Technical colleges and site-inspection crews need a heavy metal tracked robot chassis, driven by radio. It carries cameras, arms and test gear over yards, turf and rubble. They run the machines themselves and pay for every repair. Students should be able to change worn running gear with hand tools, and to set the tracks with the payload still bolted on.

The chassis works in dust and on damp grass, but not in rain. Two people lift it into a car. Payload bases already exist: each has a 20 mm cable passage and four M4 screws on a 38 mm circle. Two of them stand 355 mm apart on the centre line of a flat deck. Pressing a stop button, or losing the radio signal, must stop the machine.

| Need | Target or limit |
|---|---|
| Yearly volume | 100 |
| Works cost | 2,500 euros or less |
| Payload on the deck | 20 kg |
| Supply and motor rating | 24 V, 300 W in all |
| Speed | at least 0.7 m/s |
| Driving time per charge | 1 hour, mixed ground |
| Climb with payload | 20 degrees |
| Turning with payload | on the spot, on hard ground and turf |
| Stones on level ground, with payload | 15 mm, taken by the running gear |
| Clearance under the hull, with payload | at least 55 mm |
| Length, width, deck height | 1000, 520, 250 mm at most |
| Mass without payload | 30 kg at most |
| Stop | at the button or on loss of signal, ramps included |

---

## What the ground asks of each track

I size the drive at the brief's limits: 30 kg plus 20 kg is 50 kg, or 490 N. Five wheels a side span 480 mm and the tracks stand 392 mm apart. Turning on the spot then costs each track friction × 490 × 480 / (4 × 392). I assume friction of 0.7 on hard ground and 1.0 in turf, and rolling drag of 5% and 10% of the weight.

| Case | Pull needed per track | Pull available |
|---|---|---|
| Climb of 20° | 84 + 12 = 96 N | 129 N rated |
| Turn on hard ground | 105 + 12 = 117 N | 129 N rated |
| Turn in turf | 150 + 25 = 175 N | 211 N peak |

Each side gets a 150 W, 24 V planetary gear motor with 5.5 N m rated, 9 N m peak and 190 rpm. An eleven-tooth sprocket at 24 mm pitch has a pitch radius of 42.6 mm, so 5.5 / 0.0426 = 129 N. Speed is 190 × 0.264 / 60 = 0.84 m/s.

The second load case is a plank edge, where one wheel a side carries everything: 245 N each. The third is reversing at peak pull. Both runs then pull on the front idler, with 2 × 211 × cos 20° ≈ 400 N.

## Two motors set the hull's width

| Choice | Alternative | Why it loses |
|---|---|---|
| Motors end to end across the tail | Staggered motors in a 200 mm hull | The tracks come 296 mm apart, and a turn on hard ground needs 151 N, above the rated pull |
| Wheels on sprung arms outside the walls | Wheels fixed to the hull | A stone lifts the whole machine |
| | Torsion bars across the hull | Ten bars take the floor from battery and board |
| Idler on a clamped slide | Sprung idler | Its spring would need 400 N of preload to stand still in reverse, and the track would bear that all the time |
| Die-cast links | Milled links | 14,200 links a year, each with hinges, window and horns to cut, don't fit the cost aim |

A motor with gearbox and encoder is 138 mm long. Two of them leave 17 mm between their tails in the 293 mm between the walls. The hull is therefore 296 mm wide.

The deck stands at 220 mm, about 30 mm above the tracks' top run, so a wide payload clears them. A 20 kg load at mid-span gives 196 × 296 / 4 = 14,500 N mm. On a strip as wide as the hull, less the port's holes, that is about 53 MPa in 2.5 mm sheet that yields near 190 MPa.

## Keeping track pull off the gearbox

The gearbox's hexagon floats with 0.2 mm of play in a broached socket of the drive shaft, so it carries torque alone. A 6804 bearing at the wall and a 688 in a cup on the outer bracket take the pull, about 65 and 146 N of the 211 N peak. The key passes 9 N m at 8 mm radius, or 1,125 N. Over 11 × 2 mm of aluminium hub that is 51 MPa.

The sprocket is a 4 mm wear plate clamped between hub and cheek. A worn one is replaced alone, and the hub stays in use.

## Ten arms, hung from outside

Each axle lies 33.5 mm ahead of its pivot and 34.5 mm below it. An arm swings 36°, which gives 26 mm at the wheel. A tension spring pulls the arm's upper end, and a rubber buffer ends the swing.

The first four springs have 2 mm wire and about 5 N/mm. The last has 2.2 mm wire and about 8 N/mm, since the track's pull also bears on that wheel. At full bump the wheels carry 2 × (4 × 92 + 133) ≈ 1,000 N together, twice the laden weight.

At the plank edge, the axle's 8.4 mm thread relief sees 245 × 34 N mm, or 143 MPa. C45 steel yields at 305 MPa or more, so it bears twice that load. An 8 mm plate behind the 1.5 mm wall takes the pivots' moments: 245 × 48 N mm make 43 MPa beside the holes in its 34 mm legs, which yield near 275 MPa.

## Setting a track with the payload on

Axle, posts and outer bracket join the idler to a 10 mm carrier plate. Two M6 screws clamp this to the wall, and an M5 jack screw draws it forward. All three are reached from outside. The slide goes back 15 mm to slacken the track, and 4 mm forward for hinge play and wear. After that a link comes out.

Acetal skids beside both end wheels guide a slack track past the brackets.

## Pieces and how they are made

At 100 machines a year only the link earns a casting die. Its pins, just as many, are headed from wire. Most other pieces come from sheet, plate, bar or tube, with jigs for their holes.

| Pieces | Material | Process and what it asks |
|---|---|---|
| Deck, floor, rear plate, bearers, end brackets | aluminium 5052-H32 | laser, brake where bent; bends at one thickness inside |
| Side walls | stainless steel 304, 1.5 mm | laser, six flanges with clinch nuts |
| Doublers, arms, carriers, motor mounts | aluminium 6061-T6 | laser outline, holes drilled in jigs |
| Hubs, rims, rollers, idlers, cheeks | aluminium 6061-T6 | turned; the sprocket's hub and cheek are then drilled in a jig, and the hub broached for its key |
| Wheel axles, pivot studs, drive shafts | steel C45 | turned; drive shafts then broached for the hexagon and milled for the key |
| Posts, pins, cups, roller and idler axles | free-cutting steel 11SMnPb30 | turned, mostly from hexagon bar |
| Sprockets | wear steel 450 HB | laser; no hardening |
| Links | zinc | die-cast; hinges in half shells, so no slides and no drilling |
| Track pins | stainless steel 304 | cold headed, knurled under the head |
| Track skids | acetal | routed from plate |

Bearings, sintered bushes, gear motors, the 24 V 10 Ah pack, switches, radio and rubber bumpers are bought.

## Wires, and how the machine stops

The pack sits ahead of the middle to balance the motors. The board stands in front of the motors, under a cover that sheds what falls through the deck's port. Leads pass the bearers in grommets with a 19 mm bore, which the power plug fits through. No cable crosses a moving joint of the running gear. The aerial is outside, since a metal hull blocks radio.

The button cuts the coils of the main relay and two brake relays, and loss of signal makes the controller drop them. Each brake relay closes its motor through 1 ohm.

## Building and repairing it

1. Each side wall is built up on the bench with doubler, studs, motor and drive shaft.
2. Floor, bearers, walls and rear plate are screwed together.
3. Brackets, idler carriers, arms and wheels go on from outside, then the tracks.
4. Board, receiver and battery follow, and the deck last, with 16 screws.

For a wheel change, the track is slackened and opened at a pin, and one M5 screw frees the wheel. Springs unhook from outside too. An arm also needs the deck off, since its buffer and clip sit inside the wall.

## Check against the brief

| Target | Verdict |
|---|---|
| 100 a year | met: one casting die and the pins' heading tool, each for 14,200 pieces; most of the rest needs jigs at most |
| 2,500 euros | not shown: pieces and labour must be costed before release; cast links, untooled sheet and bar stock serve it |
| 20 kg payload, two bases | met: ports 355 mm apart, M4 on 38 mm circles |
| 24 V, 300 W | met: 2 × 150 W |
| 0.7 m/s | met: 0.84 m/s |
| 1 hour | to be tested; 240 Wh allows 10 A on average, but steady rated load (16 A) lasts about 37 minutes |
| 20° climb | met on pull, 96 of 129 N; grip of metal tracks to be tested, and tipping with all the load on the rear base to be worked out |
| Turning on the spot | not shown: hard ground takes 117 of 129 N, but on an assumed friction, which is to be tested; turf allows only short turns, since 175 N is above the rated pull, and the motor's maker must say how long it bears that |
| 15 mm stones | open: about 16 mm left at the last wheel with the load midway between the bases, less with it all on the rear one; that sag is to be worked out, and the rear spring stiffened if it leaves under 15 mm; to be tested |
| 55 mm clearance | met by estimate: about 65 mm at the tail, from 75 mm before the springs sag; still to be calculated for a load all at the rear, and to be measured |
| 1000 × 520 × 250 mm | met: 870 over the bumpers, 465 over screw heads, 222 over deck screws |
| 30 kg | met by estimate: the pieces add up to about 26 kg, or 13 kg for each of two people; to be weighed, and again with brakes |
| Dust and damp grass | not shown: the bearings are sealed, but nose, ports and the arms' slots let dust and damp in to the board. It needs a protective coating, which isn't in the model yet, and then a trial |
| Stop, ramps included | missed on ramps: with no mechanical brake it creeps, at an estimated 0.17 m/s on 20°, and must be chocked; level stop to be tested. Before release, each motor needs a spring-applied brake that holds without power. Still to be worked out are a make that holds 84 × 0.0426 = 3.6 N m at the sprocket, its switching by the stop circuit, and a wider hull, since the 17 mm between the motors' tails hardly takes two; the width limit leaves 55 mm for that. The model still lacks both the brakes and the room for them |

I accept some other weaknesses:

- The arms' feet hang to 46 mm beside the tracks.
- The last arm meets its buffer on a climb of about 25°.
- The idler doesn't give, so the last wheel's spring alone keeps the track taut.
- The 4 mm rear bracket leans slightly under pull. The cup's slip fit and the bearing's clearance must absorb that; the angle has yet to be calculated.
- The hull is open at nose and deck, so it isn't rainproof.

design.py (build123d, millimetres) builds the pieces and their assembly, and ends with product, the parts list, where each made piece names the folder of its shop programs. Its other words: bodies: what moves as one, the first standing still; joins: how the copies of a body hold; joints: a tree, each at 0 in the pose drawn; stops: copies that meet at the end of a range; couples: gears, screws, belts and cables; rolls: how it runs on the floor; springs: their two ends; cables: drawn only; order: each copy with the way it comes from, and how far; show: about six seconds of the product at work; along: threaded on before the wire is fixed; carries: the load of its use; yearly: how many are made in a year; spec: the ratings, loads, sizes and flows of such a product; drives: what moves each axis; tools: tool points with their payload; tolerances: datums, sizes and fits that matter, by piece. Part 1 of 3:

FILE: design.py
"""All-metal tracked robot chassis. The nose points to -x, so the left track lies at -y."""

import math

from build123d import *


# ---------------------------------------------------------------- hull
HALF = 148  # centre line to the outside of a wall; U sizes run outward from there
DECK_Z, FLOOR_Z, TAIL_Z = 220, 77, 104
TIP_X, TIP_Z, NOSE_ANGLE = -420, 144, 48
STEP_X, REAR_X = 323, 410
WALL_T = 1.5
DECK_T, FLOOR_T, REAR_T = 2.5, 2, 2
FLANGE = 22
SEAM_GAP = 0.5
EDGE_BREAK = 0.25  # brushed onto the skins' cut edges
SEAM_Y = HALF - 13
CLEAR = {3: 3.4, 4: 4.5, 5: 5.5, 6: 6.6, 8: 9}  # clearance holes
PITCH_OF = {3: 0.5, 4: 0.7, 5: 0.8, 6: 1, 8: 1.25, 10: 1}  # coarse, but for M10
WASHERS = {5: (5.3, 10, 1), 6: (6.4, 12, 1.6), 8: (8.4, 16, 1.6), 10: (10.5, 20, 2)}  # ISO 7089: bore, outside, thickness
E_CLIPS = {6: (12, 0.7)}  # DIN 6799, by the groove: outside, thickness
CLINCH_HOLE = 5.4  # self-clinching nut M4
NOSE_SLOPE = math.tan(math.radians(NOSE_ANGLE))
HULL = [(REAR_X, DECK_Z), (TIP_X + (DECK_Z - TIP_Z) / NOSE_SLOPE, DECK_Z), (TIP_X, TIP_Z), (TIP_X + (TIP_Z - FLOOR_Z) * NOSE_SLOPE, FLOOR_Z),
        (STEP_X, FLOOR_Z), (STEP_X, TAIL_Z), (REAR_X, TAIL_Z)]
TOP, NOSE, CHIN, BOTTOM, RISER, TAIL, REAR = range(7)  # the hull's faces, each from its corner to the next
SKINS = [DECK_T, DECK_T, FLOOR_T, FLOOR_T, FLOOR_T, REAR_T, REAR_T]
REAR_LIP = 20  # stiffens the rear plate behind the stop button
DECK_PAIRS, DECK_PAIR_GAP = (-296, 4, 341), 35
STATION_PITCH = 120
SEAM_SCREWS = {  # along each face from its first corner
    TOP: [REAR_X - x + k * DECK_PAIR_GAP / 2 for x in DECK_PAIRS for k in (-1, 1)],
    NOSE: [28, 82],
    CHIN: [25, 75],
    BOTTOM: [45 + k * STATION_PITCH for k in range(6)],
    TAIL: [20, 62],
    REAR: [25, 91]}
PORTS_X, PORT_D, PORT_CIRCLE = (-141, 214), 20, 38
NOSE_ROW, NOSE_EYE_D, LAMP_D, LAMP_Y, SIGNAL_AT, SIGNAL_D = 57, 16, 10, 60, 33, 4
VENT_Y, VENT_L, VENT_W, VENT_PITCH = 105, 12, 4, 11
DRAINS_X, DRAIN_Y, DRAIN_D = (-320, 60, 300), 100, 6
BUMPER_Y, BUMPER_Z, BUMPER_D, BUMPER_H, BUMPER_PLATE, BUMPER_M = 70, 130, 40, 40, 2, 8  # they meet a wall before the stop button and the aerial do
DOUBLER_T, DOUBLER_Z, DOUBLER_MARGIN, DOUBLER_LEG = 8, 82.5, 9, 34
BEARER_T, BEARER_LIP, BEARER_HALF_LIP = 2, 22, 124
BEARER_X, BEARER_Z, BEARER_SCREW = (-236, 251), (197, 179), 13  # the wall screws, and how far they lie from the web's back
BEARER_H = 54
FLOOR_BEARER_X, FLOOR_BEARER_Z, FLOOR_BEARER_H, FLOOR_BEARER_Y = 96, 92, 44, 70  # behind its wall screw
GROMMET_HOLE, GROMMET_BORE, GROMMET_D = 25, 19, 31  # an XT60 plug goes through
PACK_LEAD_Y, PACK_LEAD_Z, PANEL_LEADS_Y = -42, 100, (-62, 0, 62)  # where the grommets sit

# ---------------------------------------------------------------- track
TRACK_U, TRACK_W, PITCH, LINKS = 48, 70, 24, 71
KNUCKLE_R, KNUCKLE_W, KNUCKLE_GAP, KNUCKLE_ROOM, KNUCKLE_DRAFT = 2.8, 14, 0.3, 0.4, 10
RIBS, RIB_PITCH, RIB_W, RIB_H = 3, 7, 2.6, 0.9  # low ribs across a flat tread, which lies flush with the knuckles
TREAD_Z = KNUCKLE_R + RIB_H
LINK_WALL, LINK_DRAFT, LINK_FILLET = 1.4, 3, 0.4
WINDOW_L, WINDOW_W, WINDOW_RELIEF, WELL_W = 8, 5.5, 10, 24  # the sprocket's window lies in a well of the tread
RAIL_Y, RAIL_W, THRUST_W = 18, 2, 3  # under the tread, for tyres and drums and behind the window's ends
HORN_H, HORN_Y, HORN_ROOT, HORN_TIP = 10, 4.9, (9.4, 3.1), (4, 1.7)  # one each side of the window
PIN_HOLE, STRAP_L, SHUT_OFF = 3.1, 5, 5  # each hinge is cast in half shells that open outward and inward by turns, with room for the paint
PIN_D, PIN_L, PIN_KNURL_D, PIN_KNURL_L, PIN_HEAD_D, PIN_HEAD_H = 2.9, TRACK_W - 0.5, 3.19, 8, 4.6, 1
BORE_SPAN = PITCH - (PIN_HOLE - PIN_D) / 2  # the bores that swing on the next link's pin lie against it, so a taut track keeps the sprocket's pitch

# ---------------------------------------------------------------- suspension and road wheels
WHEEL_D, WHEEL_W, RIM_D, RIM_LIP_D, RIM_W = 100, 38, 95, 81, 12
RIM_SEAT_D, RIM_LIP, HUB_DISC, HUB_CORE_D = 89, 1.5, 3.5, 28
TYRE_SEAT_D, TYRE_BORE, TYRE_W = 93, 91, 10  # stretched into a groove of the rim, whose flange takes the horns' thrust
TYRE_FLANGE = (RIM_W - TYRE_W) / 2
HUB_W = WHEEL_W - 2 * RIM_LIP
WHEEL_Z = WHEEL_D / 2 + KNUCKLE_R + TREAD_Z
ARM_LEAD, ARM_DROP, ARM_LEVER, ARM_T, ARM_SWING = 33.5, 34.5, 38, 10, 36  # the axle lies ahead of its pivot and below it
ARM_BOSS_R, ARM_TOP_R, ARM_FOOT_R = 13, 7, 10
PIVOTS_X = [k * STATION_PITCH + ARM_LEAD for k in range(-2, 3)]
PIVOT_Z = WHEEL_Z + ARM_DROP
ARM_LIFT = (0, 0, 0, 0, 15)  # the taut track holds the last wheel up
PIVOT_D, BUSH_D, BUSH_L, BUSH_PRESS, PIVOT_PLAY = 10, 16, 16, 0.04, 0.3  # ISO 2795 sintered bush
CAP_D, CAP_DEEP, CAP_WEB = 22, 5.7, 2  # reaches over the bush and keeps the arm on it
PIVOT_FLATS, PIVOT_FLANGE, PIVOT_M, PIVOT_SHANK, PIVOT_THREAD = 19, 3, 8, 22, 14  # the flange spreads a wheel's moment into the wall
ARM_U = PIVOT_FLANGE + PIVOT_PLAY / 2
ARM_FACE = ARM_U + ARM_T
SPRING_U, SPRING_SPAN, SPRING_D, SPRING_EYE, HOOK_SEAT_D, HOOK_SEAT_W, HOOK_HEAD_D = 21, 52, 14, 6.2, 4.5, 2.5, 6  # small eyes bend the wire less
SPRING_WIRE, SPRING_COILS, SPRING_FREE = 2, 19, 54.5  # 5 N/mm, 20 N at droop and 133 N at bump
REAR_WIRE, REAR_COILS, REAR_FREE = 2.2, 18, 57.5  # 8 N/mm and 193 N at bump: the last wheel also bears the track's pull
SLOT_W, STOP_PIN_D, STOP_STEM_D, STOP_CLIP = 9, 8, 7.5, 6
BUFFER_D, BUFFER_BORE, BUFFER_L, BUFFER_GIVE = 18, 7, 7.5, 2.5  # runs in the doubler; when it has given so far, the pin meets the wall
AXLE_M, END_PLAY, DRAW = 10, 0.2, 0.5  # a journal ends DRAW short, so that its screw clamps inner rings and sleeve
ROLLERS_X, ROLLER_Z, ROLLER_D, ROLLER_W, ROLLER_GROOVE_D = (210, 80, -152), 163, 40, 38, 18
HORN_GAP = WHEEL_W - 2 * RIM_W
BEARINGS = {"608": (8, 22, 7), "688": (8, 16, 5), "6000": (10, 26, 8), "6804": (20, 32, 7)}  # bore, outside, width; greased, with rubber seals, both of a drive shaft in clearance C3
SHOULDERS = {"608": 11.5, "688": 10.5, "6000": 14}  # what bears on an inner ring

# ---------------------------------------------------------------- end wheels and drive
END_Z, SPROCKET_X, TEETH = 143, 341, 11
PITCH_R = PITCH / 2 / math.sin(math.pi / TEETH)
CHORD_R = PITCH / 2 / math.tan(math.pi / TEETH)
DRUM_D, DRUM_W, DRUM_DISC = 76, 44, 5
DRUM_U = TRACK_U - DRUM_W / 2
IDLER_CORE_D, IDLER_FLATS = 32, 14
BRACKET_U, BRACKET_T, BRACKET_R, BRACKET_L, BRACKET_TOP, BRACKET_LEG = 77, 4, 16, 65, 36, 28
POST_X, BRACKET_SCREWS_Z = 51, (-3, 12.5, 28)
POST_FLATS, POST_THREAD = 10, 14  # on the two lower screws
NECK_D, NECK_W = 8, 8  # lets the sprocket's teeth pass a rear post, whichever way round that is fitted
SKID_T, SKID_TOP, SKID_TAIL, SKID_GAP = 20, 37.5, 69, 1.2  # a pair on the top screw strips a slack track off the drum and carries it past the bracket
TENSION_TRAVEL, TENSION_SPARE = 15, 4  # one link's worth, and what is left for the hinges' play and for wear
CARRIER_T, CARRIER_SLOT, CARRIER_NOSE_R = 10, 7.2, 12  # the idler's carrier slides on the wall and is set from outside
CLAMPS, JACK_LUG_X, JACK_L = ((48, -27), (84, 14)), 16, 45  # from the idler; the jack screw lies level with the first clamp screw
SPROCKET_T, ROOT_D, TOOTH_W, TOOTH_RISE = 4, 75, 7.2, 4
SPROCKET_CORE_D, SPROCKET_PILOT_D, SPROCKET_CIRCLE, SPROCKET_HUB_L = 48, 26, 38, 30
CHEEK_L = (DRUM_W - SPROCKET_T) / 2
SHAFT_D, KEY_W, KEY_L, KEY_SUNK, KEY_PROUD, KEY_U = 16, 5, 16, 3, 2.3, 46  # DIN 6885 key
CIRCLIP_GROOVE_D, CIRCLIP_GROOVE_W = 15.2, 1.1  # DIN 471
HOUSING_D, HOUSING_L, HOUSING_STEP, COLLAR_D, CUP_D, CUP_L = 58, 15, 3, 23, 22, 14
GEARBOX_D, GEARBOX_L, CAN_D, CAN_L, ENCODER_L = 56, 44, 56, 80, 14
MOTOR_BOSS_D, MOTOR_BOSS_H, MOTOR_CIRCLE, MOTOR_THREAD = 32, 4, 44, 10  # face of a 56 mm planetary gearbox
MOTOR_FLATS, MOTOR_SHAFT_D, MOTOR_SHAFT_L = 12, 15, 20  # a hexagon output shaft
SOCKET_FLATS, SOCKET_DEEP, SOCKET_DRILLED = 12.2, 14, 17  # it floats in the drive shaft, and so carries torque alone
MOUNT_Y, MOUNT_T, MOUNT_R, MOUNT_SLIT, MOUNT_EAR, MOUNT_PINCH_X, MOUNT_FEET = 42, 8, 36, 7, 8, -39, (17, 33)  # the motor's leads pass the slit one behind the other
MOUNT_DROP = END_Z - TAIL_Z - REAR_T

# ---------------------------------------------------------------- electrics
FLOOR_TOP = FLOOR_Z + FLOOR_T
BATTERY_X, BATTERY, BATTERY_PLAY = -120, (80, 135, 72), 1
TRAY_T, TRAY_L, TRAY_H, STRAP_W, STUD_X, STUD_L, PAD_T, PAD_FITTED = 1.5, 126, 18, 40, 54, 12, 6, 4
BOARD_X, BOARD, BOARD_MIDDLE, BOARD_T, STANDOFF_L, STANDOFF_D = 196, (140, 130), 15, 1.6, 10, 4.2
BOARD_HOLES = [(BOARD_MIDDLE + x, y) for x in (-65, 65, 0) for y in (-60, 60)]
BOARD_TOP = FLOOR_Z + STANDOFF_L + BOARD_T
COVER, COVER_T, COVER_SKIRT = (150, 144), 1, 14  # sheds what falls through the deck's port
PILLAR_M, PILLAR_PITCH, PILLAR_L, PILLAR_STUD, PILLAR_AF, PILLAR_DEPTH = 3, 0.5, 50, 6, 5.5, 6
PILLARS = BOARD_HOLES[:4]
XT60, XT30, XH2, XH3, XH4 = (15.6, 8.2, 16), (10.2, 5.2, 9), (7.4, 5.8, 7), (9.9, 5.8, 7), (12.4, 5.8, 7)  # sockets: long, wide, high
POLE_HOLES, PLUG_GRIP = {XT60: (7.2, 4.5), XT30: (5, 1.8)}, 7  # pitch and drill
SOCKETS = {"battery": (-46, -42, XT60), "switch": (-47, 18, XH2), "stop": (-47, 30, XH2), "receiver": (-47, 44, XH3), "charge": (-30, -50, XH2),
           "left motor": (77, -20, XT30), "right motor": (77, 20, XT30), "left encoder": (77, -47, XH4), "right encoder": (77, 47, XH4)}
RECEIVER_AT, RECEIVER = (150, 98), (36, 22, 12)
PANEL_Z, SWITCH_Y, CHARGE_Y, AERIAL_Y = 192, -62, -102, 62
STOP_HOLE, SWITCH_HOLE, CHARGE_HOLE, AERIAL_HOLE = 16.2, (28.5, 22), 8.2, 6.5

# ---------------------------------------------------------------- turned sections: diameter, from, to, chamfer
PRESS, RIM_PRESS, SLIP = 0.025, 0.08, 0.02  # on the diameter
SEAT_PRESS, LIGHT_PRESS, TIP_PRESS = 0.015, 0.01, 0.005  # ball bearings: N6 in the hubs that turn, k6 on the drive shaft and on its tip
HUB_U, ROLLER_U = TRACK_U - HUB_W / 2, TRACK_U - ROLLER_W / 2


def corners(flats):
    return flats / math.cos(math.radians(30))


def seats(bearing, width):
    """The bore of a wheel with a bearing flush in each face."""
    _, outside, wide = BEARINGS[bearing]
    return [(outside - SEAT_PRESS, 0, wide, 0.3), (outside - 3, wide, width - wide, 0.2), (outside - SEAT_PRESS, width - wide, width, 0.3)]


def sleeve(bearing, width):
    """Outside and bore of the distance sleeve between a wheel's inner rings; its collar centres it until the axle is in."""
    bore, outside, wide = BEARINGS[bearing]
    long, d = width - 2 * wide, SHOULDERS[bearing]
    return [(d, 0, long / 2 - 2, 0.2), (outside - 4, long / 2 - 2, long / 2 + 2, 0.3), (d, long / 2 + 2, long, 0.2)], [(bore + 0.2, 0, long, 0.3)]


def hook_end(start, middle):
    """The end of a pin that a spring's hook goes over."""
    a, b = middle - HOOK_SEAT_W / 2, middle + HOOK_SEAT_W / 2
    return [(HOOK_HEAD_D, start, a, 0.2), (HOOK_SEAT_D, a, b, 0), (HOOK_HEAD_D, b, b + 2, 0.3)]


INSIDE_U, DOUBLED_U, OUTSIDE_U = -WALL_T, -WALL_T - DOUBLER_T, BRACKET_U + BRACKET_T
STOP_GROOVE_W, STOP_GROOVE = 0.8, DOUBLED_U - 0.25 - ARM_FACE
STOP_PIN = [(STOP_STEM_D, STOP_GROOVE - 2.5, STOP_GROOVE - STOP_GROOVE_W, 0.4), (STOP_CLIP, STOP_GROOVE - STOP_GROOVE_W, STOP_GROOVE, 0), (STOP_STEM_D, STOP_GROOVE, -ARM_T, 0),
            (STOP_PIN_D + PRESS, -ARM_T, 0, 0), (9.5, 0, 0.7, 0), *hook_end(0.7, SPRING_U - ARM_FACE)]
PIVOT_STUD = [(PIVOT_M, -PIVOT_SHANK, 0, 0.8), (corners(PIVOT_FLATS), 0, PIVOT_FLANGE - 0.5, 0.5), (BUSH_D - 1, PIVOT_FLANGE - 0.5, PIVOT_FLANGE, 0),
              (PIVOT_D - 2 * SLIP, PIVOT_FLANGE, PIVOT_FLANGE + BUSH_L + PIVOT_PLAY, 0.4)]
ARM_CAP, ARM_CAP_BORE = [(CAP_D, 0, CAP_DEEP + CAP_WEB, 0.5)], [(BUSH_D + 0.5, 0, CAP_DEEP, 0.3), (CLEAR[5], CAP_DEEP, CAP_DEEP + CAP_WEB, 0)]
POST_TAP = 8
SPRING_POST = [(corners(POST_FLATS), 0, 13, 0.7), *hook_end(13, SPRING_U)]
AXLE_RELIEF_D, AXLE_RELIEF_W = 8.4, WASHERS[AXLE_M][2]  # the thread's round relief lies in a washer, so the arm holds a whole diameter of thread
AXLE_U = ARM_FACE + AXLE_RELIEF_W
AXLE_FLATS, AXLE_TAP, AXLE_SEAT = 17, 11, HUB_U - AXLE_U
WHEEL_AXLE = [(AXLE_M, ARM_U - AXLE_U, 0, 0.8), (corners(AXLE_FLATS), 0, 6, 1.2), (SHOULDERS["608"], 6, AXLE_SEAT, 0.2),
              (BEARINGS["608"][0] - SLIP, AXLE_SEAT, AXLE_SEAT + HUB_W - DRAW, 0.4)]
WHEEL_HUB = [(RIM_SEAT_D + RIM_PRESS, 0, HUB_DISC, 0.4), (HUB_CORE_D, HUB_DISC, HUB_W - HUB_DISC, 0), (RIM_SEAT_D + RIM_PRESS, HUB_W - HUB_DISC, HUB_W, 0.4)]
RIM = [(RIM_D, 0, TYRE_FLANGE, 0.3), (TYRE_SEAT_D, TYRE_FLANGE, RIM_W - TYRE_FLANGE, 0), (RIM_D, RIM_W - TYRE_FLANGE, RIM_W, 0.3)]
RIM_BORE = [(RIM_LIP_D, 0, RIM_LIP, 0.3), (RIM_SEAT_D, RIM_LIP, RIM_LIP + HUB_DISC + 1, 0.3), (RIM_SEAT_D + 1, RIM_LIP + HUB_DISC + 1, RIM_W, 0.3)]
ROLLER_FLATS = 10
ROLLER_AXLE = [(corners(ROLLER_FLATS), 0, ROLLER_U - 4, 0.7), (9.6, ROLLER_U - 4, ROLLER_U, 0.1), (BEARINGS["688"][0] - SLIP, ROLLER_U, ROLLER_U + ROLLER_W - DRAW, 0.4)]
ROLLER_TREAD = (ROLLER_W - HORN_GAP) / 2 - 0.5
ROLLER = [(ROLLER_D, 0, ROLLER_TREAD, 0.5), (ROLLER_GROOVE_D, ROLLER_TREAD, ROLLER_W - ROLLER_TREAD, 0), (ROLLER_D, ROLLER_W - ROLLER_TREAD, ROLLER_W, 0.5)]
IDLER_RIB = (DRUM_W - DRUM_DISC) / 2  # the middle disc runs between the horns
IDLER = [(DRUM_D, 0, DRUM_DISC, 0.5), (IDLER_CORE_D, DRUM_DISC, IDLER_RIB, 0), (DRUM_D, IDLER_RIB, DRUM_W - IDLER_RIB, 0.5),
         (IDLER_CORE_D, DRUM_W - IDLER_RIB, DRUM_W - DRUM_DISC, 0), (DRUM_D, DRUM_W - DRUM_DISC, DRUM_W, 0.5)]
FRONT_POST_L, REAR_POST_L, IDLER_SEAT = BRACKET_U - CARRIER_T, BRACKET_U, DRUM_U - CARRIER_T
NECK_U = TRACK_U - NECK_W / 2
REAR_POST_STEPS = [0, REAR_POST_L - NECK_U - NECK_W, REAR_POST_L - NECK_U, NECK_U, NECK_U + NECK_W, REAR_POST_L]
FRONT_POST = [(corners(POST_FLATS), 0, FRONT_POST_L, 0.7)]
REAR_POST = [(NECK_D, a, b, 0) if k % 2 else (corners(POST_FLATS), a, b, 0.7) for k, (a, b) in enumerate(zip(REAR_POST_STEPS, REAR_POST_STEPS[1:]))]
IDLER_AXLE = [(corners(IDLER_FLATS), 0, IDLER_SEAT - 3, 0.9), (SHOULDERS["6000"] - 0.5, IDLER_SEAT - 3, IDLER_SEAT, 0.2), (BEARINGS["6000"][0] - SLIP, IDLER_SEAT, FRONT_POST_L - DRAW, 0.4)]
SPACER_L = BRACKET_U - DRUM_U - DRUM_W
SPACER, SPACER_BORE = [(SHOULDERS["6000"], 0, SPACER_L, 0.3)], [(BEARINGS["6000"][0] + 0.2, 0, SPACER_L, 0.3)]
JACK_M, JACK_THREAD = 6, 12
JACK_POST = [(JACK_M, DOUBLED_U - 10.5, 0, 0.6), (corners(POST_FLATS), 0, CARRIER_T, 0.4)]
SHAFT_U, CIRCLIP_U, CUP_U = HOUSING_STEP + 2, DRUM_U + SPROCKET_HUB_L + 0.1, BRACKET_U - CUP_L
COLLAR_U, SHAFT_PLAY = SHAFT_U + BEARINGS["6804"][2], 0.6  # the housing stops the shaft inward, the cup outward
DRIVE_SHAFT = [(BEARINGS["6804"][0] + LIGHT_PRESS, SHAFT_U, COLLAR_U, 0.4), (COLLAR_D, COLLAR_U, DRUM_U, 0.4),
               (SHAFT_D - SLIP, DRUM_U, CIRCLIP_U, 0), (CIRCLIP_GROOVE_D, CIRCLIP_U, CIRCLIP_U + CIRCLIP_GROOVE_W, 0), (SHAFT_D - SLIP, CIRCLIP_U + CIRCLIP_GROOVE_W, CUP_U - 3, 0.5),
               (10, CUP_U - 3, CUP_U, 0.2), (BEARINGS["688"][0] + TIP_PRESS, CUP_U, CUP_U + BEARINGS["688"][2], 0.4)]
HOUSING = [(HOUSING_D, 0, HOUSING_L, 0.5)]
HOUSING_BORE = [(MOTOR_BOSS_D, 0, HOUSING_STEP, 0.4), (BEARINGS["6804"][1] - 3, HOUSING_STEP, SHAFT_U, 0), (BEARINGS["6804"][1], SHAFT_U, HOUSING_L, 0.5)]
SPROCKET_HUB = [(DRUM_D, 0, DRUM_DISC, 0.5), (SPROCKET_CORE_D, DRUM_DISC, CHEEK_L, 0.3), (SPROCKET_PILOT_D - 2 * SLIP, CHEEK_L, SPROCKET_HUB_L, 0.5)]
SPROCKET_HUB_BORE = [(SHAFT_D, 0, SPROCKET_HUB_L, 0.4)]
CHEEK, CHEEK_BORE = [(SPROCKET_CORE_D, 0, CHEEK_L - DRUM_DISC, 0.3), (DRUM_D, CHEEK_L - DRUM_DISC, CHEEK_L, 0.5)], [(SPROCKET_PILOT_D, 0, CHEEK_L, 0.5)]
CUP, CUP_SEAT = [(CUP_D, 0, CUP_L, 0.4)], BEARINGS["688"][2] + SHAFT_PLAY  # the outer ring slides in its seat
CUP_BORE = [(BEARINGS["688"][1], 0, CUP_SEAT, 0.3), (13, CUP_SEAT, CUP_SEAT + 1, 0.2), (6, CUP_SEAT + 1, CUP_L, 0)]


# ---------------------------------------------------------------- the track's way round its wheels
def on_arm(station, x, z):
    """Where a point of a swing arm, given from its pivot, stands."""
    lift = math.radians(ARM_LIFT[station])
    return PIVOTS_X[station] + x * math.cos(lift) + z * math.sin(lift), PIVOT_Z - x * math.sin(lift) + z * math.cos(lift)


def lay(pin, heading, wheels, way, count):
    """The pins of a taut run of links that goes on round the wheels (x, z, radius); way 1 is anticlockwise."""
    pins = [pin]
    for _ in range(count):
        x, z = pins[-1]
        tangents = [math.atan2(wz - z, wx - x) - way * math.asin(r / math.hypot(wx - x, wz - z)) for wx, wz, r in wheels]
        heading += way * (min((way * (t - heading) + 0.001) % math.tau for t in tangents) - 0.001)
        pins.append((x + PITCH * math.cos(heading), z + PITCH * math.sin(heading)))
    return pins


def solve(error, low, high):
    for _ in range(40):
        middle = (low + high) / 2
        low, high = (middle, high) if (error(middle) > 0) == (error(low) > 0) else (low, middle)
    return low


WHEELS = [on_arm(station, -ARM_LEAD, -ARM_DROP) for station in range(5)]
GROUND_LINKS, LINKS_TO_SPROCKET, REAR_LINKS = 16, 12, 37
FRONT_LINKS = LINKS - GROUND_LINKS - REAR_LINKS


def rear_run(x):
    wheels = [(*WHEELS[4], WHEEL_D / 2 + KNUCKLE_R), (SPROCKET_X, END_Z, CHORD_R), *[(at, ROLLER_Z, ROLLER_D / 2 + KNUCKLE_R + SLIP) for at in ROLLERS_X]]
    return lay((x, TREAD_Z), 0, wheels, 1, REAR_LINKS)


def front_run(idler_x):
    wheels = [(*WHEELS[0], WHEEL_D / 2 + KNUCKLE_R), (idler_x, END_Z, DRUM_D / 2 + KNUCKLE_R + SLIP), (*REAR_PINS[-1], 0)]
    return lay((REAR_PINS[0][0] - GROUND_LINKS * PITCH, TREAD_Z), math.pi, wheels, -1, FRONT_LINKS)


# The links sit on the sprocket's teeth, and the tensioner takes up the slack.
REAR_PINS = rear_run(solve(lambda x: math.dist(rear_run(x)[LINKS_TO_SPROCKET], (SPROCKET_X, END_Z)) - PITCH_R, WHEELS[3][0], WHEELS[3][0] + PITCH))
IDLER_X = solve(lambda x: front_run(x)[-1][0] - REAR_PINS[-1][0], -SPROCKET_X - 9, -SPROCKET_X + 9)
TRACK_PINS = front_run(IDLER_X)[::-1] + [(REAR_PINS[0][0] - k * PITCH, TREAD_Z) for k in range(GROUND_LINKS - 1, 0, -1)] + REAR_PINS
SPROCKET_TURN = math.degrees(math.atan2(REAR_PINS[LINKS_TO_SPROCKET][1] - END_Z, REAR_PINS[LINKS_TO_SPROCKET][0] - SPROCKET_X)) + 4.5 * 360 / TEETH
SPRING_ENDS = [((x - SPRING_SPAN, PIVOT_Z + ARM_LEVER), on_arm(station, 0, ARM_LEVER)) for station, x in enumerate(PIVOTS_X)]
WIRES = [SPRING_WIRE] * 4 + [REAR_WIRE]
SPRING_L, REAR_SPRING_L = (math.dist(*SPRING_ENDS[station]) + HOOK_SEAT_D + WIRES[station] for station in (0, 4))
JACK_X, JACK_Z = IDLER_X - 1, END_Z + CLAMPS[0][1]
CLAMP_HOLES = [(IDLER_X + x, END_Z + z) for x, z in CLAMPS]
THROUGH_HOLES = {  # through wall and doubler, by their screws
    PIVOT_M: [(x, PIVOT_Z) for x in PIVOTS_X], JACK_M: [(JACK_X, JACK_Z)],
    5: [post for post, _ in SPRING_ENDS] + [(x, ROLLER_Z) for x in ROLLERS_X] + [(SPROCKET_X - POST_X, END_Z + z) for z in BRACKET_SCREWS_Z]}
CLOSE = {**CLEAR, PIVOT_M: PIVOT_M + 0.4}

# ---------------------------------------------------------------- sketches and features that pieces share
UP, DOWN = (Align.CENTER, Align.CENTER, Align.MIN), (Align.CENTER, Align.CENTER, Align.MAX)


def contour(steps, bore=False):
    """Radius and z along a stepped round face, with its proud corners chamfered."""
    sense, points = -1 if bore else 1, []
    for k, (d, start, end, edge) in enumerate(steps):
        first, last = (edge and (not 0 <= j < len(steps) or sense * (d - steps[j][0]) > 2 * edge) for j in (k - 1, k + 1))
        points += [(d / 2 - sense * edge, start), (d / 2, start + edge)] if first else [(d / 2, start)]
        points += [(d / 2, end - edge), (d / 2 - sense * edge, end)] if last else [(d / 2, end)]
    return points


def turned(outside, bore=None):
    inner = contour(bore, True) if bore else [(0, outside[0][1]), (0, outside[-1][2])]
    with BuildSketch(Plane.XZ) as half:
        Polygon(*contour(outside), *inner[::-1], align=None)
    return half.sketch


def tap_drill(m, depth):
    """Size and depth of the drilled hole under a blind thread."""
    return round(m - PITCH_OF[m], 1), depth + 3 * PITCH_OF[m]


def blind_hole(steps):
    """Goes down from z = 0 through (diameter, depth) and ends in the drill's point."""
    with BuildPart() as hole:
        for d, depth in steps:
            Cylinder(d / 2, depth, align=DOWN)
        with Locations((0, 0, -depth)):
            Cone(0, d / 2, d / 2 * math.tan(math.radians(20)), align=DOWN)
    return hole.part


def tapped(m, depth):
    return blind_hole([(m, depth), tap_drill(m, depth)])


def inset(points, depths, closed=True):
    """The corners of an outline whose edges have each moved to their left."""
    edges = list(zip(points, points[1:] + points[:closed]))
    normals = [(Vector(b) - Vector(a)).normalized().rotate(Axis.Z, 90) for a, b in edges]
    moved = []
    for k, point in enumerate(points):
        i, j = ((k - 1) % len(edges), k) if closed else (max(k - 1, 0), min(k, len(edges) - 1))
        m, n, cos = normals[i], normals[j], normals[i].dot(normals[j])
        shift = m * depths[i] if i == j else (m * (depths[i] - cos * depths[j]) + n * (depths[j] - cos * depths[i])) / (1 - cos * cos)
        moved.append((point[0] + shift.X, point[1] + shift.Y))
    return moved


def folded(line, t, plane=Plane.XZ):
    """The section of a sheet that lies left of the line, bent at one thickness inside."""
    back = inset(line, [t] * len(line), closed=False)
    with BuildSketch(plane) as section:
        Polygon(*line, *back[::-1], align=None)
        for k in range(1, len(line) - 1):
            left = (Vector(line[k]) - Vector(line[k - 1])).cross(Vector(line[k + 1]) - Vector(line[k])).Z > 0
            fillet(section.vertices().sort_by_distance(line[k])[0], 2 * t if left else t)
            fillet(section.vertices().sort_by_distance(back[k])[0], t if left else 2 * t)
    return section.sketch


def flange(a, b, t, height):
    """A flange that turns up from the edge a to b of a web, which lies left of that edge and on z = 0."""
    way = (Vector(b) - Vector(a)).normalized()
    section = folded([(-t, 0), (2 * t, 0), (2 * t, height)], t, Plane(a, x_dir=way.rotate(Axis.Z, -90), z_dir=-way))
    return extrude(section, amount=math.dist(a, b), dir=way, mode=Mode.PRIVATE)


def cut_edges(sheet):
    """The edges at which a sheet's faces meet square."""
    faces = {}
    for face in sheet.faces():
        for edge in face.edges():
            faces.setdefault(edge, []).append(face)
    return [edge for edge, (a, *others) in faces.items() if any(abs(a.normal_at(edge @ 0.5).dot(b.normal_at(edge @ 0.5))) < 0.5 for b in others)]


def along(face, distance):
    """A point of the hull's outline and the way along it."""
    a, b = Vector(HULL[face]), Vector(HULL[(face + 1) % len(HULL)])
    way = (b - a).normalized()
    return a + way * distance, way


def on_hull(face, distance, y):
    """A place on the outside of the hull, with z pointing out of it and x across it."""
    point, way = along(face, distance)
    return Plane((point.X, y, point.Y), x_dir=(0, 1, 0), z_dir=(way.Y, 0, -way.X)).location


def seam(*faces, sides=(-1, 1)):
    return [on_hull(face, distance, side * SEAM_Y) for side in sides for face in faces for distance in SEAM_SCREWS[face]]


def on_panel(y, z=PANEL_Z):
    return on_hull(REAR, z - TAIL_Z, y)


def stop_slots(width, d, give=0):
    """The slots in which the arms' pins or buffers, d across, reach an end so far past droop and bump."""
    slack = math.degrees(((width - d) / 2 - give) / ARM_LEVER)
    with BuildSketch() as slots:
        for x in PIVOTS_X:
            SlotArc(Edge.make_circle(ARM_LEVER, Plane((x, PIVOT_Z, 0)), 90 - ARM_SWING + slack, 90 - slack), width)
    return slots.sketch


# ---------------------------------------------------------------- hull
def make_deck(edge=EDGE_BREAK):
    with BuildPart() as deck:
        extrude(folded(HULL[:3], DECK_T), amount=HALF, both=True)
        with BuildSketch(on_hull(NOSE, NOSE_ROW, 0)):  # camera, lamps and vents
            Circle(NOSE_EYE_D / 2)
            with GridLocations(2 * LAMP_Y, 0, 2, 1):
                Circle(LAMP_D / 2)
            with GridLocations(2 * VENT_Y, VENT_PITCH, 2, 3):
                SlotOverall(VENT_L, VENT_W)
        extrude(amount=-DECK_T, mode=Mode.SUBTRACT)
        with Locations(on_hull(NOSE, SIGNAL_AT, -LAMP_Y)):
            Hole(SIGNAL_D / 2, DECK_T)
        ports = [(x, 0, DECK_Z) for x in PORTS_X]
        with Locations(*ports):  # for a payload's cables
            Hole(PORT_D / 2, DECK_T)
        if edge:
            chamfer(cut_edges(deck.part), edge)
        with Locations(*ports):  # for its base
            with PolarLocations(PORT_CIRCLE / 2, 4):
                Hole(CLINCH_HOLE / 2, DECK_T)
        with Locations(*seam(TOP, NOSE)):
            Hole(CLEAR[4] / 2, DECK_T)
    return deck.part


def make_floor(edge=EDGE_BREAK):
    start = along(CHIN, DECK_T + SEAM_GAP)[0]
    with BuildPart() as floor:
        extrude(folded([(start.X, start.Y), HULL[BOTTOM], HULL[RISER], (STEP_X, TAIL_Z - SEAM_GAP)], FLOOR_T), amount=HALF, both=True)
        with Locations(*[(x, side * DRAIN_Y, FLOOR_Z) for x in DRAINS_X for side in (-1, 1)]):
            Hole(DRAIN_D / 2, FLOOR_T)
        if edge:
            chamfer(cut_edges(floor.part), edge)
        with Locations(*seam(CHIN, BOTTOM), *[(FLOOR_BEARER_X, side * FLOOR_BEARER_Y, FLOOR_Z) for side in (-1, 1)]):
            Hole(CLEAR[4] / 2, FLOOR_T)
        with Locations(*[(BATTERY_X + side * STUD_X, 0, FLOOR_Z) for side in (-1, 1)]):
            Hole(4 / 2, FLOOR_T)
        with Locations(*[(BOARD_X + x, y, FLOOR_Z) for x, y in BOARD_HOLES]):
            Hole(STANDOFF_D / 2, FLOOR_T)
    return floor.part


def make_rear_plate(edge=EDGE_BREAK):
    top = DECK_Z - DECK_T - SEAM_GAP
    with BuildPart() as plate:
        extrude(folded([(STEP_X - FLOOR_T, TAIL_Z), HULL[REAR], (REAR_X, top), (REAR_X - REAR_LIP, top)], REAR_T), amount=HALF, both=True)
        with Locations(*[(REAR_X, side * HALF, top) for side in (-1, 1)]):  # the lip lies between the walls' flanges
            Box(2 * REAR_LIP, 2 * (HALF - BEARER_HALF_LIP), 4 * REAR_T + 2 * SEAM_GAP, mode=Mode.SUBTRACT)
        if edge:
            chamfer(cut_edges(plate.part), edge)
        with Locations(*seam(TAIL, REAR), *[(SPROCKET_X + x, side * MOUNT_Y, TAIL_Z) for x in MOUNT_FEET for side in (-1, 1)]):
            Hole(CLEAR[4] / 2, REAR_T)
        for y, d in ((0, STOP_HOLE), (CHARGE_Y, CHARGE_HOLE), (AERIAL_Y, AERIAL_HOLE)):
            with Locations(on_panel(y)):
                Hole(d / 2, REAR_T)
        with Locations(*[on_panel(side * BUMPER_Y, BUMPER_Z) for side in (-1, 1)]):
            Hole(CLEAR[BUMPER_M] / 2, REAR_T)
        with Locations(on_panel(SWITCH_Y)):
            Box(*SWITCH_HOLE, REAR_T, align=DOWN, mode=Mode.SUBTRACT)
    return plate.part


def make_right_wall():
    web = inset(HULL, [skin + (SEAM_GAP if face == RISER else 2 * WALL_T) for face, skin in enumerate(SKINS)])
    with BuildPart() as wall:
        with BuildSketch():
            Polygon(*web, align=None)
            add(stop_slots(SLOT_W, STOP_STEM_D, BUFFER_GIVE), mode=Mode.SUBTRACT)
            for m, places in (*THROUGH_HOLES.items(), (6, CLAMP_HOLES), (4, [(FLOOR_BEARER_X, FLOOR_BEARER_Z), *[(x, z) for x in BEARER_X for z in BEARER_Z]])):
                with Locations(*places):
                    Circle(CLOSE[m] / 2, mode=Mode.SUBTRACT)
            with Locations((SPROCKET_X, END_Z)):
                Circle(MOTOR_BOSS_D / 2 + 0.15, mode=Mode.SUBTRACT)
                with PolarLocations(MOTOR_CIRCLE / 2, 4, 45):
                    Circle(CLEAR[5] / 2, mode=Mode.SUBTRACT)
        extrude(amount=WALL_T)
        for face, distances in SEAM_SCREWS.items():
            a, b, way = Vector(web[face]), Vector(web[(face + 1) % len(web)]), along(face, 0)[1]
            add(flange(tuple(a + way * (8 if face == TAIL else 1)), tuple(b - way), WALL_T, FLANGE))
            outward = way.rotate(Axis.Z, -90)
            with Locations(*[Plane(along(face, d)[0] - outward * SKINS[face] + Vector(0, 0, HALF - SEAM_Y), z_dir=outward) for d in distances]):
                Hole(CLINCH_HOLE / 2, WALL_T)
    return wall.part


def make_left_wall():
    right = make_right_wall()
    with BuildPart() as wall:
        add(mirror(right, Plane.XY, mode=Mode.PRIVATE))
    return wall.part


def doubler_outline():
    """A rail with the buffers' slots, a leg down to each pivot, and lugs for rollers, rear posts and the idler's carrier."""
    front, rear, leg, margin = JACK_X - DOUBLER_MARGIN, SPROCKET_X - GEARBOX_D / 2 - 2, DOUBLER_LEG / 2, DOUBLER_MARGIN
    sill, rail, lug, top = PIVOT_Z + ARM_LEVER - margin, PIVOT_Z + ARM_LEVER + leg, SPROCKET_X - POST_X - margin, END_Z + BRACKET_SCREWS_Z[-1] + margin
    (first, _), (second, high) = CLAMP_HOLES
    knee, heel = ARM_LEVER + 2, PIVOTS_X[0] - leg
    with BuildSketch() as plate:
        Polygon((front, JACK_Z - margin), (heel, JACK_Z - margin), (heel, DOUBLER_Z), (rear, DOUBLER_Z), (rear, top), (lug, top), (lug, rail), (second + margin, rail),
                (second + margin, high + margin), (first, high + margin), (front + 2 * margin, JACK_Z + margin), (front, JACK_Z + margin), align=None)
        with Locations(*[(x, rail) for x in ROLLERS_X]):
            Rectangle(2.5 * margin, ROLLER_Z + margin - rail, align=(Align.CENTER, Align.MIN))
        with Locations(*[(x, PIVOT_Z) for x in PIVOTS_X]):
            Polygon((leg, -leg), (STATION_PITCH - leg, -leg), (STATION_PITCH - leg, sill - PIVOT_Z), (knee, sill - PIVOT_Z), (knee, leg), (leg, margin), align=None, mode=Mode.SUBTRACT)
        fillet(plate.vertices(), 4)
        add(stop_slots(BUFFER_D + 1, BUFFER_D), mode=Mode.SUBTRACT)
    return plate.sketch


def make_wall_doubler():
    outline = doubler_outline()
    with BuildPart() as doubler:
        extrude(outline, amount=DOUBLER_T)
        for m, places in THROUGH_HOLES.items():
            with Locations(*places):
                Hole(CLOSE[m] / 2)
        with Locations(*CLAMP_HOLES):
            Hole(6 / 2)
    return doubler.part


def bearer(half, height, tab, screws):
    """A channel across the hull, with a tab and clinch nuts at each end; y = 0 is the outside of its first lip."""
    x, low, high = half - 2 * BEARER_T, 2 * BEARER_T, height - 2 * BEARER_T
    with BuildPart() as channel:
        with Locations((0, height / 2, 0)):
            Box(2 * x, high - low, BEARER_T, align=UP)
        for a, b in (((-BEARER_HALF_LIP, low), (BEARER_HALF_LIP, low)), ((BEARER_HALF_LIP, high), (-BEARER_HALF_LIP, high)),
                     ((x, tab), (x, high - 1)), ((-x, high - 1), (-x, tab))):
            add(flange(a, b, BEARER_T, BEARER_LIP))
        with Locations(*[Location((side * half, y, BEARER_SCREW), (0, 90, 0)) for side in (-1, 1) for y in screws]):
            Hole(CLINCH_HOLE / 2, BEARER_T)
    return channel.part


def make_deck_bearer():
    under = DECK_Z - DECK_T
    channel = bearer(HALF - WALL_T, BEARER_H, 12, [under - z for z in BEARER_Z])
    with BuildPart() as deck_bearer:
        add(channel)
        with Locations(*[(y, BEARER_H / 2, 0) for y in PANEL_LEADS_Y]):
            Hole(GROMMET_HOLE / 2, BEARER_T)
    return deck_bearer.part


def make_floor_bearer():
    channel = bearer(HALF - WALL_T, FLOOR_BEARER_H, 5, [FLOOR_BEARER_Z - FLOOR_TOP])
    with BuildPart() as floor_bearer:
        add(channel)
        with Locations(*[Location((side * FLOOR_BEARER_Y, 0, BEARER_SCREW), (90, 0, 0)) for side in (-1, 1)]):
            Hole(CLINCH_HOLE / 2, BEARER_T)
        with Locations((PACK_LEAD_Y, PACK_LEAD_Z - FLOOR_TOP, 0)):
            Hole(GROMMET_HOLE / 2, BEARER_T)
    return floor_bearer.part


# ---------------------------------------------------------------- suspension
def make_swing_arm():
    top, foot = (0, ARM_LEVER), (-ARM_LEAD, -ARM_DROP)
    with BuildPart() as arm:
        with BuildSketch() as crank:
            Circle(ARM_BOSS_R)
            for end, r in ((top, ARM_TOP_R), (foot, ARM_FOOT_R)):  # each leg tapers from the boss to its eye
                lean = math.degrees(math.acos((ARM_BOSS_R - r) / math.hypot(*end)))
                left, right = (Vector(end).normalized().rotate(Axis.Z, angle) for angle in (lean, -lean))
                Polygon(right * ARM_BOSS_R, Vector(end) + right * r, Vector(end) + left * r, left * ARM_BOSS_R, align=None)
                with Locations(end):
                    Circle(r)
            fillet(crank.vertices().sort_by_distance((-ARM_BOSS_R, ARM_BOSS_R / 2))[0], 8)
        extrude(amount=ARM_T)
        Hole(BUSH_D / 2)
        with Locations(top):
            Hole(STOP_PIN_D / 2)
        with Locations(foot):
            Hole(AXLE_M / 2)
    return arm.part


def make_stop_pin():  # knurled where it sits in the arm
    with BuildPart() as pin:
        revolve(turned(STOP_PIN), Axis.Z)
    return pin.part


def make_buffer():  # stretched on the stop pin
    with BuildPart() as buffer:
        Cylinder(BUFFER_D / 2, BUFFER_L, align=UP)
        Hole(BUFFER_BORE / 2)
    return buffer.part


def hexagon_stud(steps, flats, holes):
    """Turned from hexagon bar; holes: thread and depth in its first and last end."""
    tools = [(tapped(*hole), place) for hole, place in zip(holes, (Location((0, 0, steps[0][1]), (180, 0, 0)), Location((0, 0, steps[-1][2])))) if hole]
    with BuildPart() as stud:
        revolve(turned(steps), Axis.Z)
        with BuildSketch(Plane.XY.offset(steps[0][1])):
            RegularPolygon(flats / 2, 6, major_radius=False)
        extrude(amount=steps[-1][2] - steps[0][1], mode=Mode.INTERSECT)
        for tool, place in tools:
            add(place * tool, mode=Mode.SUBTRACT)
    return stud.part


def make_pivot_stud():
    return hexagon_stud(PIVOT_STUD, PIVOT_FLATS, [None, (5, AXLE_TAP)])


def make_arm_cap():
    with BuildPart() as cap:
        revolve(turned(ARM_CAP, ARM_CAP_BORE), Axis.Z)
    return cap.part


def make_spring_post():
    return hexagon_stud(SPRING_POST, POST_FLATS, [(5, POST_TAP), None])


def make_spring(length=SPRING_L, wire=SPRING_WIRE):
    eye, body = (SPRING_EYE + wire) / 2, length - 2 * SPRING_EYE - wire
    with BuildPart() as spring:
        with Locations((0, 0, length / 2)):
            Cylinder(SPRING_D / 2, body)
            Cylinder(SPRING_D / 2 - wire, body - 2 * wire, mode=Mode.SUBTRACT)
        with BuildSketch():  # the last turns cross over to the eyes
            Circle(SPRING_D / 2 - wire)
            Rectangle(SPRING_D, wire + 0.4, mode=Mode.SUBTRACT)
        extrude(amount=length, mode=Mode.SUBTRACT)
        with Locations(*[Location((0, 0, z), (90, 0, 0)) for z in (eye, length - eye)]):
            Torus(eye, wire / 2 - 0.01)
        Box(2 * SPRING_D, 2 * SPRING_D, length, align=UP, mode=Mode.INTERSECT)
    return spring.part


def make_rear_spring():
    return make_spring(REAR_SPRING_L, REAR_WIRE)


def make_wheel_axle():
    stud = hexagon_stud(WHEEL_AXLE, AXLE_FLATS, [None, (5, AXLE_TAP)])
    with BuildPart() as axle:
        add(stud)
        with BuildSketch(Plane.XZ):
            with Locations((AXLE_RELIEF_D / 2 + AXLE_RELIEF_W, -AXLE_RELIEF_W / 2)):
                SlotOverall(2 * AXLE_RELIEF_W, AXLE_RELIEF_W)
        revolve(axis=Axis.Z, mode=Mode.SUBTRACT)
    return axle.part


def distance_sleeve(bearing, width):
    with BuildPart() as tube:
        revolve(turned(*sleeve(bearing, width)), Axis.Z)
    return tube.part


def make_wheel_sleeve():
    return distance_sleeve("608", HUB_W)


def make_roller_sleeve():
    return distance_sleeve("688", ROLLER_W)


def make_idler_sleeve():
    return distance_sleeve("6000", DRUM_W)


def make_wheel_hub():
    with BuildPart() as hub:
        revolve(turned(WHEEL_HUB, seats("608", HUB_W)), Axis.Z)
    return hub.part


def make_wheel_rim():
    with BuildPart() as rim:
        revolve(turned(RIM, RIM_BORE), Axis.Z)
    return rim.part


def make_tyre():
    with BuildPart() as tyre:
        Cylinder(WHEEL_D / 2, TYRE_W, align=UP)
        Hole(TYRE_BORE / 2)
    return tyre.part


def make_roller_axle():
    return hexagon_stud(ROLLER_AXLE, ROLLER_FLATS, [(5, AXLE_TAP), (5, AXLE_TAP)])


def make_return_roller():
    with BuildPart() as roller:
        revolve(turned(ROLLER, seats("688", ROLLER_W)), Axis.Z)
    return roller.part


# ---------------------------------------------------------------- end wheels
def make_end_bracket():
    leg = BRACKET_L - BRACKET_LEG
    with BuildPart() as bracket:
        with BuildSketch() as plate:
            Polygon((0, -BRACKET_R), (BRACKET_L, -BRACKET_R), (BRACKET_L, BRACKET_TOP), (leg, BRACKET_TOP), (leg, BRACKET_R), (0, BRACKET_R), align=None)
            fillet(plate.vertices().filter_by(lambda v: v.X > 0), 2)
            Circle(BRACKET_R)
        extrude(amount=BRACKET_T)
        Hole(CLEAR[6] / 2)
        with Locations(*[(POST_X, z) for z in BRACKET_SCREWS_Z]):
            Hole(CLEAR[5] / 2)
    return bracket.part


def tie_rod(steps):
    return hexagon_stud(steps, POST_FLATS, [(5, POST_THREAD)] * 2)


def make_front_post():
    return tie_rod(FRONT_POST)


def make_rear_post():
    return tie_rod(REAR_POST)


SKID_HOLE = 11.8  # the middle post goes through


def skid_outline():
    back, low, high = POST_X + 9.5, BRACKET_SCREWS_Z[0] + 6.5, BRACKET_SCREWS_Z[-1]
    with BuildSketch() as shoe:
        Polygon((DRUM_D / 4, low), (back, low), (back, high - 6), (SKID_TAIL, high), (SKID_TAIL, SKID_TOP), (BRACKET_L - BRACKET_LEG, SKID_TOP), (DRUM_D / 4, high + 3.5), align=None)
        Circle(DRUM_D / 2 + SKID_GAP, mode=Mode.SUBTRACT)
        fillet(shoe.vertices().filter_by(lambda v: v.X > POST_X), 4)
        fillet(shoe.vertices().sort_by(Axis.X)[0], 1)
    return shoe.sketch


def make_track_skid():
    outline = skid_outline()
    with BuildPart() as skid:
        extrude(outline, amount=SKID_T)
        for z, d in zip(BRACKET_SCREWS_Z[1:], (SKID_HOLE, 5)):
            with Locations((POST_X, z)):
                Hole(d / 2)
    return skid.part


def make_idler_axle():
    return hexagon_stud(IDLER_AXLE, IDLER_FLATS, [(6, POST_THREAD)] * 2)


def make_idler():
    with BuildPart() as idler:
        revolve(turned(IDLER, seats("6000", DRUM_W)), Axis.Z)
    return idler.part


def make_idler_spacer():
    with BuildPart() as spacer:
        revolve(turned(SPACER, SPACER_BORE), Axis.Z)
    return spacer.part


CARRIER_SCREWS = [(6, (0, 0)), *[(5, (POST_X, z)) for z in BRACKET_SCREWS_Z]]
SUNK_HEAD = 2.24  # ISO 10642, times the thread

def carrier_outline():
    (_, low), (tongue, high) = CLAMPS
    back, top, margin, nose = POST_X + 11, BRACKET_TOP + 1, 10, CARRIER_NOSE_R
    end = tongue + TENSION_SPARE + margin
    with BuildSketch() as plate:
        Polygon((0, -nose), (JACK_LUG_X, -nose), (JACK_LUG_X, low - margin), (back, low - margin), (back, high - margin), (end, high - margin), (end, high + margin),
                (back, high + margin), (back, top), (POST_X - margin, top), (JACK_LUG_X, nose), (0, nose), align=None)
        fillet(plate.vertices().filter_by(lambda v: v.X > 0), 3)
        Circle(nose)
        with Locations(*[(x - (TENSION_TRAVEL - TENSION_SPARE) / 2, z) for x, z in CLAMPS]):
            SlotCenterToCenter(TENSION_TRAVEL + TENSION_SPARE, CARRIER_SLOT, mode=Mode.SUBTRACT)
    return plate.sketch


def carrier(wall_face):
    """Axle, posts and skid are screwed on from the face that lies on the wall."""
    outline = carrier_outline()
    with BuildPart() as plate:
        extrude(outline, amount=CARRIER_T)
        for m, place in CARRIER_SCREWS:
            with Locations(Plane((*place, wall_face), z_dir=(0, 0, 1 if wall_face else -1))):
                CounterSinkHole(CLEAR[m] / 2, SUNK_HEAD * m / 2, counter_sink_angle=90)
        with Locations(Location((JACK_LUG_X, CLAMPS[0][1], CARRIER_T / 2), (0, 90, 0))):
            Cylinder(5 / 2, CLAMPS[0][0] - TENSION_TRAVEL - JACK_LUG_X, align=UP, mode=Mode.SUBTRACT)
    return plate.part


def make_left_carrier():
    return carrier(0)


def make_right_carrier():
    return carrier(CARRIER_T)


def make_jack_post():
    stud = hexagon_stud(JACK_POST, POST_FLATS, [None, None])
    with BuildPart() as post:
        add(stud)
        with Locations(Location((0, 0, CARRIER_T / 2), (90, 0, 0))):
            Hole(CLEAR[5] / 2)
    return post.part


def make_drive_shaft():
    chip_room = blind_hole([(SOCKET_FLATS, SOCKET_DRILLED)])
    with BuildPart() as shaft:
        revolve(turned(DRIVE_SHAFT), Axis.Z)
        with BuildSketch(Plane.XY.offset(SHAFT_U)):
            RegularPolygon(SOCKET_FLATS / 2, 6, major_radius=False)
        extrude(amount=SOCKET_DEEP, mode=Mode.SUBTRACT)
        with Locations(Location((0, 0, SHAFT_U), (180, 0, 0))):
            add(chip_room, mode=Mode.SUBTRACT)
        with BuildSketch(Plane((SHAFT_D / 2, 0, KEY_U), x_dir=(0, 0, 1), z_dir=(1, 0, 0))):
            SlotOverall(KEY_L, KEY_W)
        extrude(amount=-KEY_SUNK, mode=Mode.SUBTRACT)
    return shaft.part


def make_bearing_housing():
    with BuildPart() as housing:
        revolve(turned(HOUSING, HOUSING_BORE), Axis.Z)
        with PolarLocations(MOTOR_CIRCLE / 2, 4, 45):
            Hole(CLEAR[5] / 2)
    return housing.part


def make_bearing_cup():  # it finds its place on the shaft before its screw is tightened
    with BuildPart() as cup:
        revolve(turned(CUP, CUP_BORE), Axis.Z)
    return cup.part


def make_sprocket_hub():
    with BuildPart() as hub:
        revolve(turned(SPROCKET_HUB, SPROCKET_HUB_BORE), Axis.Z)
        Box(SHAFT_D / 2 + KEY_PROUD, KEY_W, SPROCKET_HUB_L, align=(Align.MIN, Align.CENTER, Align.MIN), mode=Mode.SUBTRACT)
        with PolarLocations(SPROCKET_CIRCLE / 2, 4, 45):
            Hole(4 / 2)
    return hub.part


def make_sprocket():
    with BuildSketch() as tooth:  # each flank is an arc about the further hinge pin, so the pull doesn't lift a link
        with Locations((ROOT_D / 2 - 1, 0)):
            Rectangle(CHORD_R + TOOTH_RISE + 1 - ROOT_D / 2, TOOTH_W, align=(Align.MIN, Align.CENTER))
        for side in (-1, 1):
            with Locations((CHORD_R, side * PITCH / 2)):
                Circle((PITCH + TOOTH_W) / 2 - 0.01, mode=Mode.INTERSECT)
        fillet(tooth.vertices().group_by(Axis.X)[-1], 1.2)
    with BuildPart() as sprocket:
        with BuildSketch():
            Circle(ROOT_D / 2)
            with PolarLocations(0, TEETH):
                add(tooth.sketch)
        extrude(amount=SPROCKET_T)
        Hole(SPROCKET_PILOT_D / 2 + 0.1)
        with PolarLocations(SPROCKET_CIRCLE / 2, 4, 45):
            Hole(CLEAR[4] / 2)
    return sprocket.part


def make_sprocket_cheek():
    with BuildPart() as cheek:
        revolve(turned(CHEEK, CHEEK_BORE), Axis.Z)
        with PolarLocations(SPROCKET_CIRCLE / 2, 4, 45):
            Hole(CLEAR[4] / 2)
    return cheek.part


MOUNT_TAP = 8


def mount_outline():
    heel, toe = MOUNT_FEET[0] - 9, MOUNT_FEET[1] + 7
    with BuildSketch() as plate:
        Circle(MOUNT_R)
        Polygon((heel, -MOUNT_DROP), (toe, -MOUNT_DROP), (toe, -MOUNT_R / 3), (heel, -MOUNT_R / 3), align=None)
        Rectangle(6 - MOUNT_PINCH_X, MOUNT_SLIT + 2 * MOUNT_EAR, align=(Align.MAX, Align.CENTER))
        Circle(CAN_D / 2 + 0.05, mode=Mode.SUBTRACT)
        Rectangle(2 * MOUNT_R, MOUNT_SLIT, align=(Align.MAX, Align.CENTER), mode=Mode.SUBTRACT)
    return plate.sketch


def make_motor_mount():
    hole = tapped(4, MOUNT_TAP)
    with BuildPart() as mount:
        extrude(mount_outline(), amount=MOUNT_T)
        with Locations(*[Location((x, -MOUNT_DROP, MOUNT_T / 2), (90, 0, 0)) for x in MOUNT_FEET]):
            add(hole, mode=Mode.SUBTRACT)
        with Locations(Location((MOUNT_PINCH_X, 0, MOUNT_T / 2), (90, 0, 0))):
            Cylinder(4 / 2, MOUNT_R / 2, align=UP, mode=Mode.SUBTRACT)
            Cylinder(CLEAR[4] / 2, MOUNT_R / 2, align=DOWN, mode=Mode.SUBTRACT)
    return mount.part


# ---------------------------------------------------------------- track
def link_blank():
    """The link's body between its hinge axes, x = 0 and x = PITCH, drafted both ways from the parting at z = 0; the tread faces +z."""
    far = KNUCKLE_R + 1
    with BuildPart() as blank:
        with BuildSketch():
            with Locations((PITCH / 2, 0)):
                Rectangle(PITCH - 2 * (KNUCKLE_R + KNUCKLE_ROOM), TRACK_W)
            with Locations(*[(PITCH * (k % 2), k * KNUCKLE_W) for k in range(-1, 2)]):
                Rectangle(2 * far, KNUCKLE_W - KNUCKLE_GAP)
            with Locations(*[(0, side * (2 * KNUCKLE_W + KNUCKLE_GAP / 4)) for side in (-1, 1)]):
                Rectangle(2 * far, KNUCKLE_W - KNUCKLE_GAP / 2)
        extrude(amount=far, taper=LINK_DRAFT)
        mirror(about=Plane.XY)
        with BuildSketch(Plane.XZ):
            with Locations((PITCH / 2, 0)):
                SlotCenterToCenter(PITCH, 2 * KNUCKLE_R)
        extrude(amount=TRACK_W, both=True, mode=Mode.INTERSECT)
    return blank.part


def link_well():
    """The hollow in the middle of the tread, down to the floor that carries the horns."""
    flare = 2 * math.tan(math.radians(LINK_DRAFT))
    top, floor = TREAD_Z + 1, LINK_WALL - KNUCKLE_R
    with BuildPart() as well:
        with BuildSketch(Plane((PITCH / 2, 0, top))):
            RectangleRounded(WINDOW_L + flare * top, WELL_W + flare * top, 2 * LINK_FILLET)
        extrude(amount=floor - top, taper=LINK_DRAFT)
        fillet(well.edges().group_by(Axis.Z)[0], LINK_FILLET)
    return well.part


def link_window():
    """Where a sprocket tooth goes in: narrowest on the pitch line, and flared inward to lead the tooth."""
    deep = KNUCKLE_R + HORN_H + 1
    along_, across = (2 * deep * math.tan(math.radians(flare)) for flare in (WINDOW_RELIEF, LINK_DRAFT))
    with BuildPart() as window:
        with BuildSketch(Plane((PITCH / 2, 0, 0))):
            Rectangle(WINDOW_L, WINDOW_W)
        with BuildSketch(Plane((PITCH / 2, 0, -deep))):
            Rectangle(WINDOW_L + along_, WINDOW_W + across)
        loft()
    return window.part


def link_hollow():
    """The room under the tread: between the knuckles and the side bars, and round the well, the rails and the thrust rib."""
    under, lean, middle = KNUCKLE_R - LINK_WALL, math.radians(KNUCKLE_DRAFT), PITCH / 2
    shoulder = KNUCKLE_R * math.cos(lean), -KNUCKLE_R * math.sin(lean)
    foot = shoulder[0] + (under - shoulder[1]) * math.tan(lean)
    deep = under + KNUCKLE_R + 1
    spread = 2 * (under + KNUCKLE_R) * math.tan(math.radians(LINK_DRAFT))
    with BuildPart() as hollow:
        with BuildSketch(Plane((middle, 0, under)), mode=Mode.PRIVATE) as plan:
            Rectangle(2 * PITCH, TRACK_W - 2 * LINK_WALL - spread)
            with GridLocations(0, 2 * RAIL_Y, 1, 2):
                Rectangle(2 * PITCH, RAIL_W + spread, mode=Mode.SUBTRACT)
            Rectangle(2 * PITCH, THRUST_W + spread, mode=Mode.SUBTRACT)
            RectangleRounded(WINDOW_L + 2 * LINK_WALL + spread, WELL_W + 2 * LINK_WALL + spread, 2 * LINK_FILLET, mode=Mode.SUBTRACT)
        for face in plan.sketch.faces():
            extrude(face, amount=deep, dir=(0, 0, -1), taper=-LINK_DRAFT)
        fillet(hollow.edges().group_by(Axis.Z)[-1], LINK_FILLET)
        with BuildSketch(Plane.XZ):
            Polygon((0, under - deep), (PITCH, under - deep), (PITCH, 0), (PITCH - shoulder[0], shoulder[1]), (PITCH - foot, under), (foot, under), shoulder, (0, 0), align=None)
            with Locations((0, 0), (PITCH, 0)):
                Circle(KNUCKLE_R, mode=Mode.SUBTRACT)
        extrude(amount=TRACK_W, both=True, mode=Mode.INTERSECT)
    return hollow.part
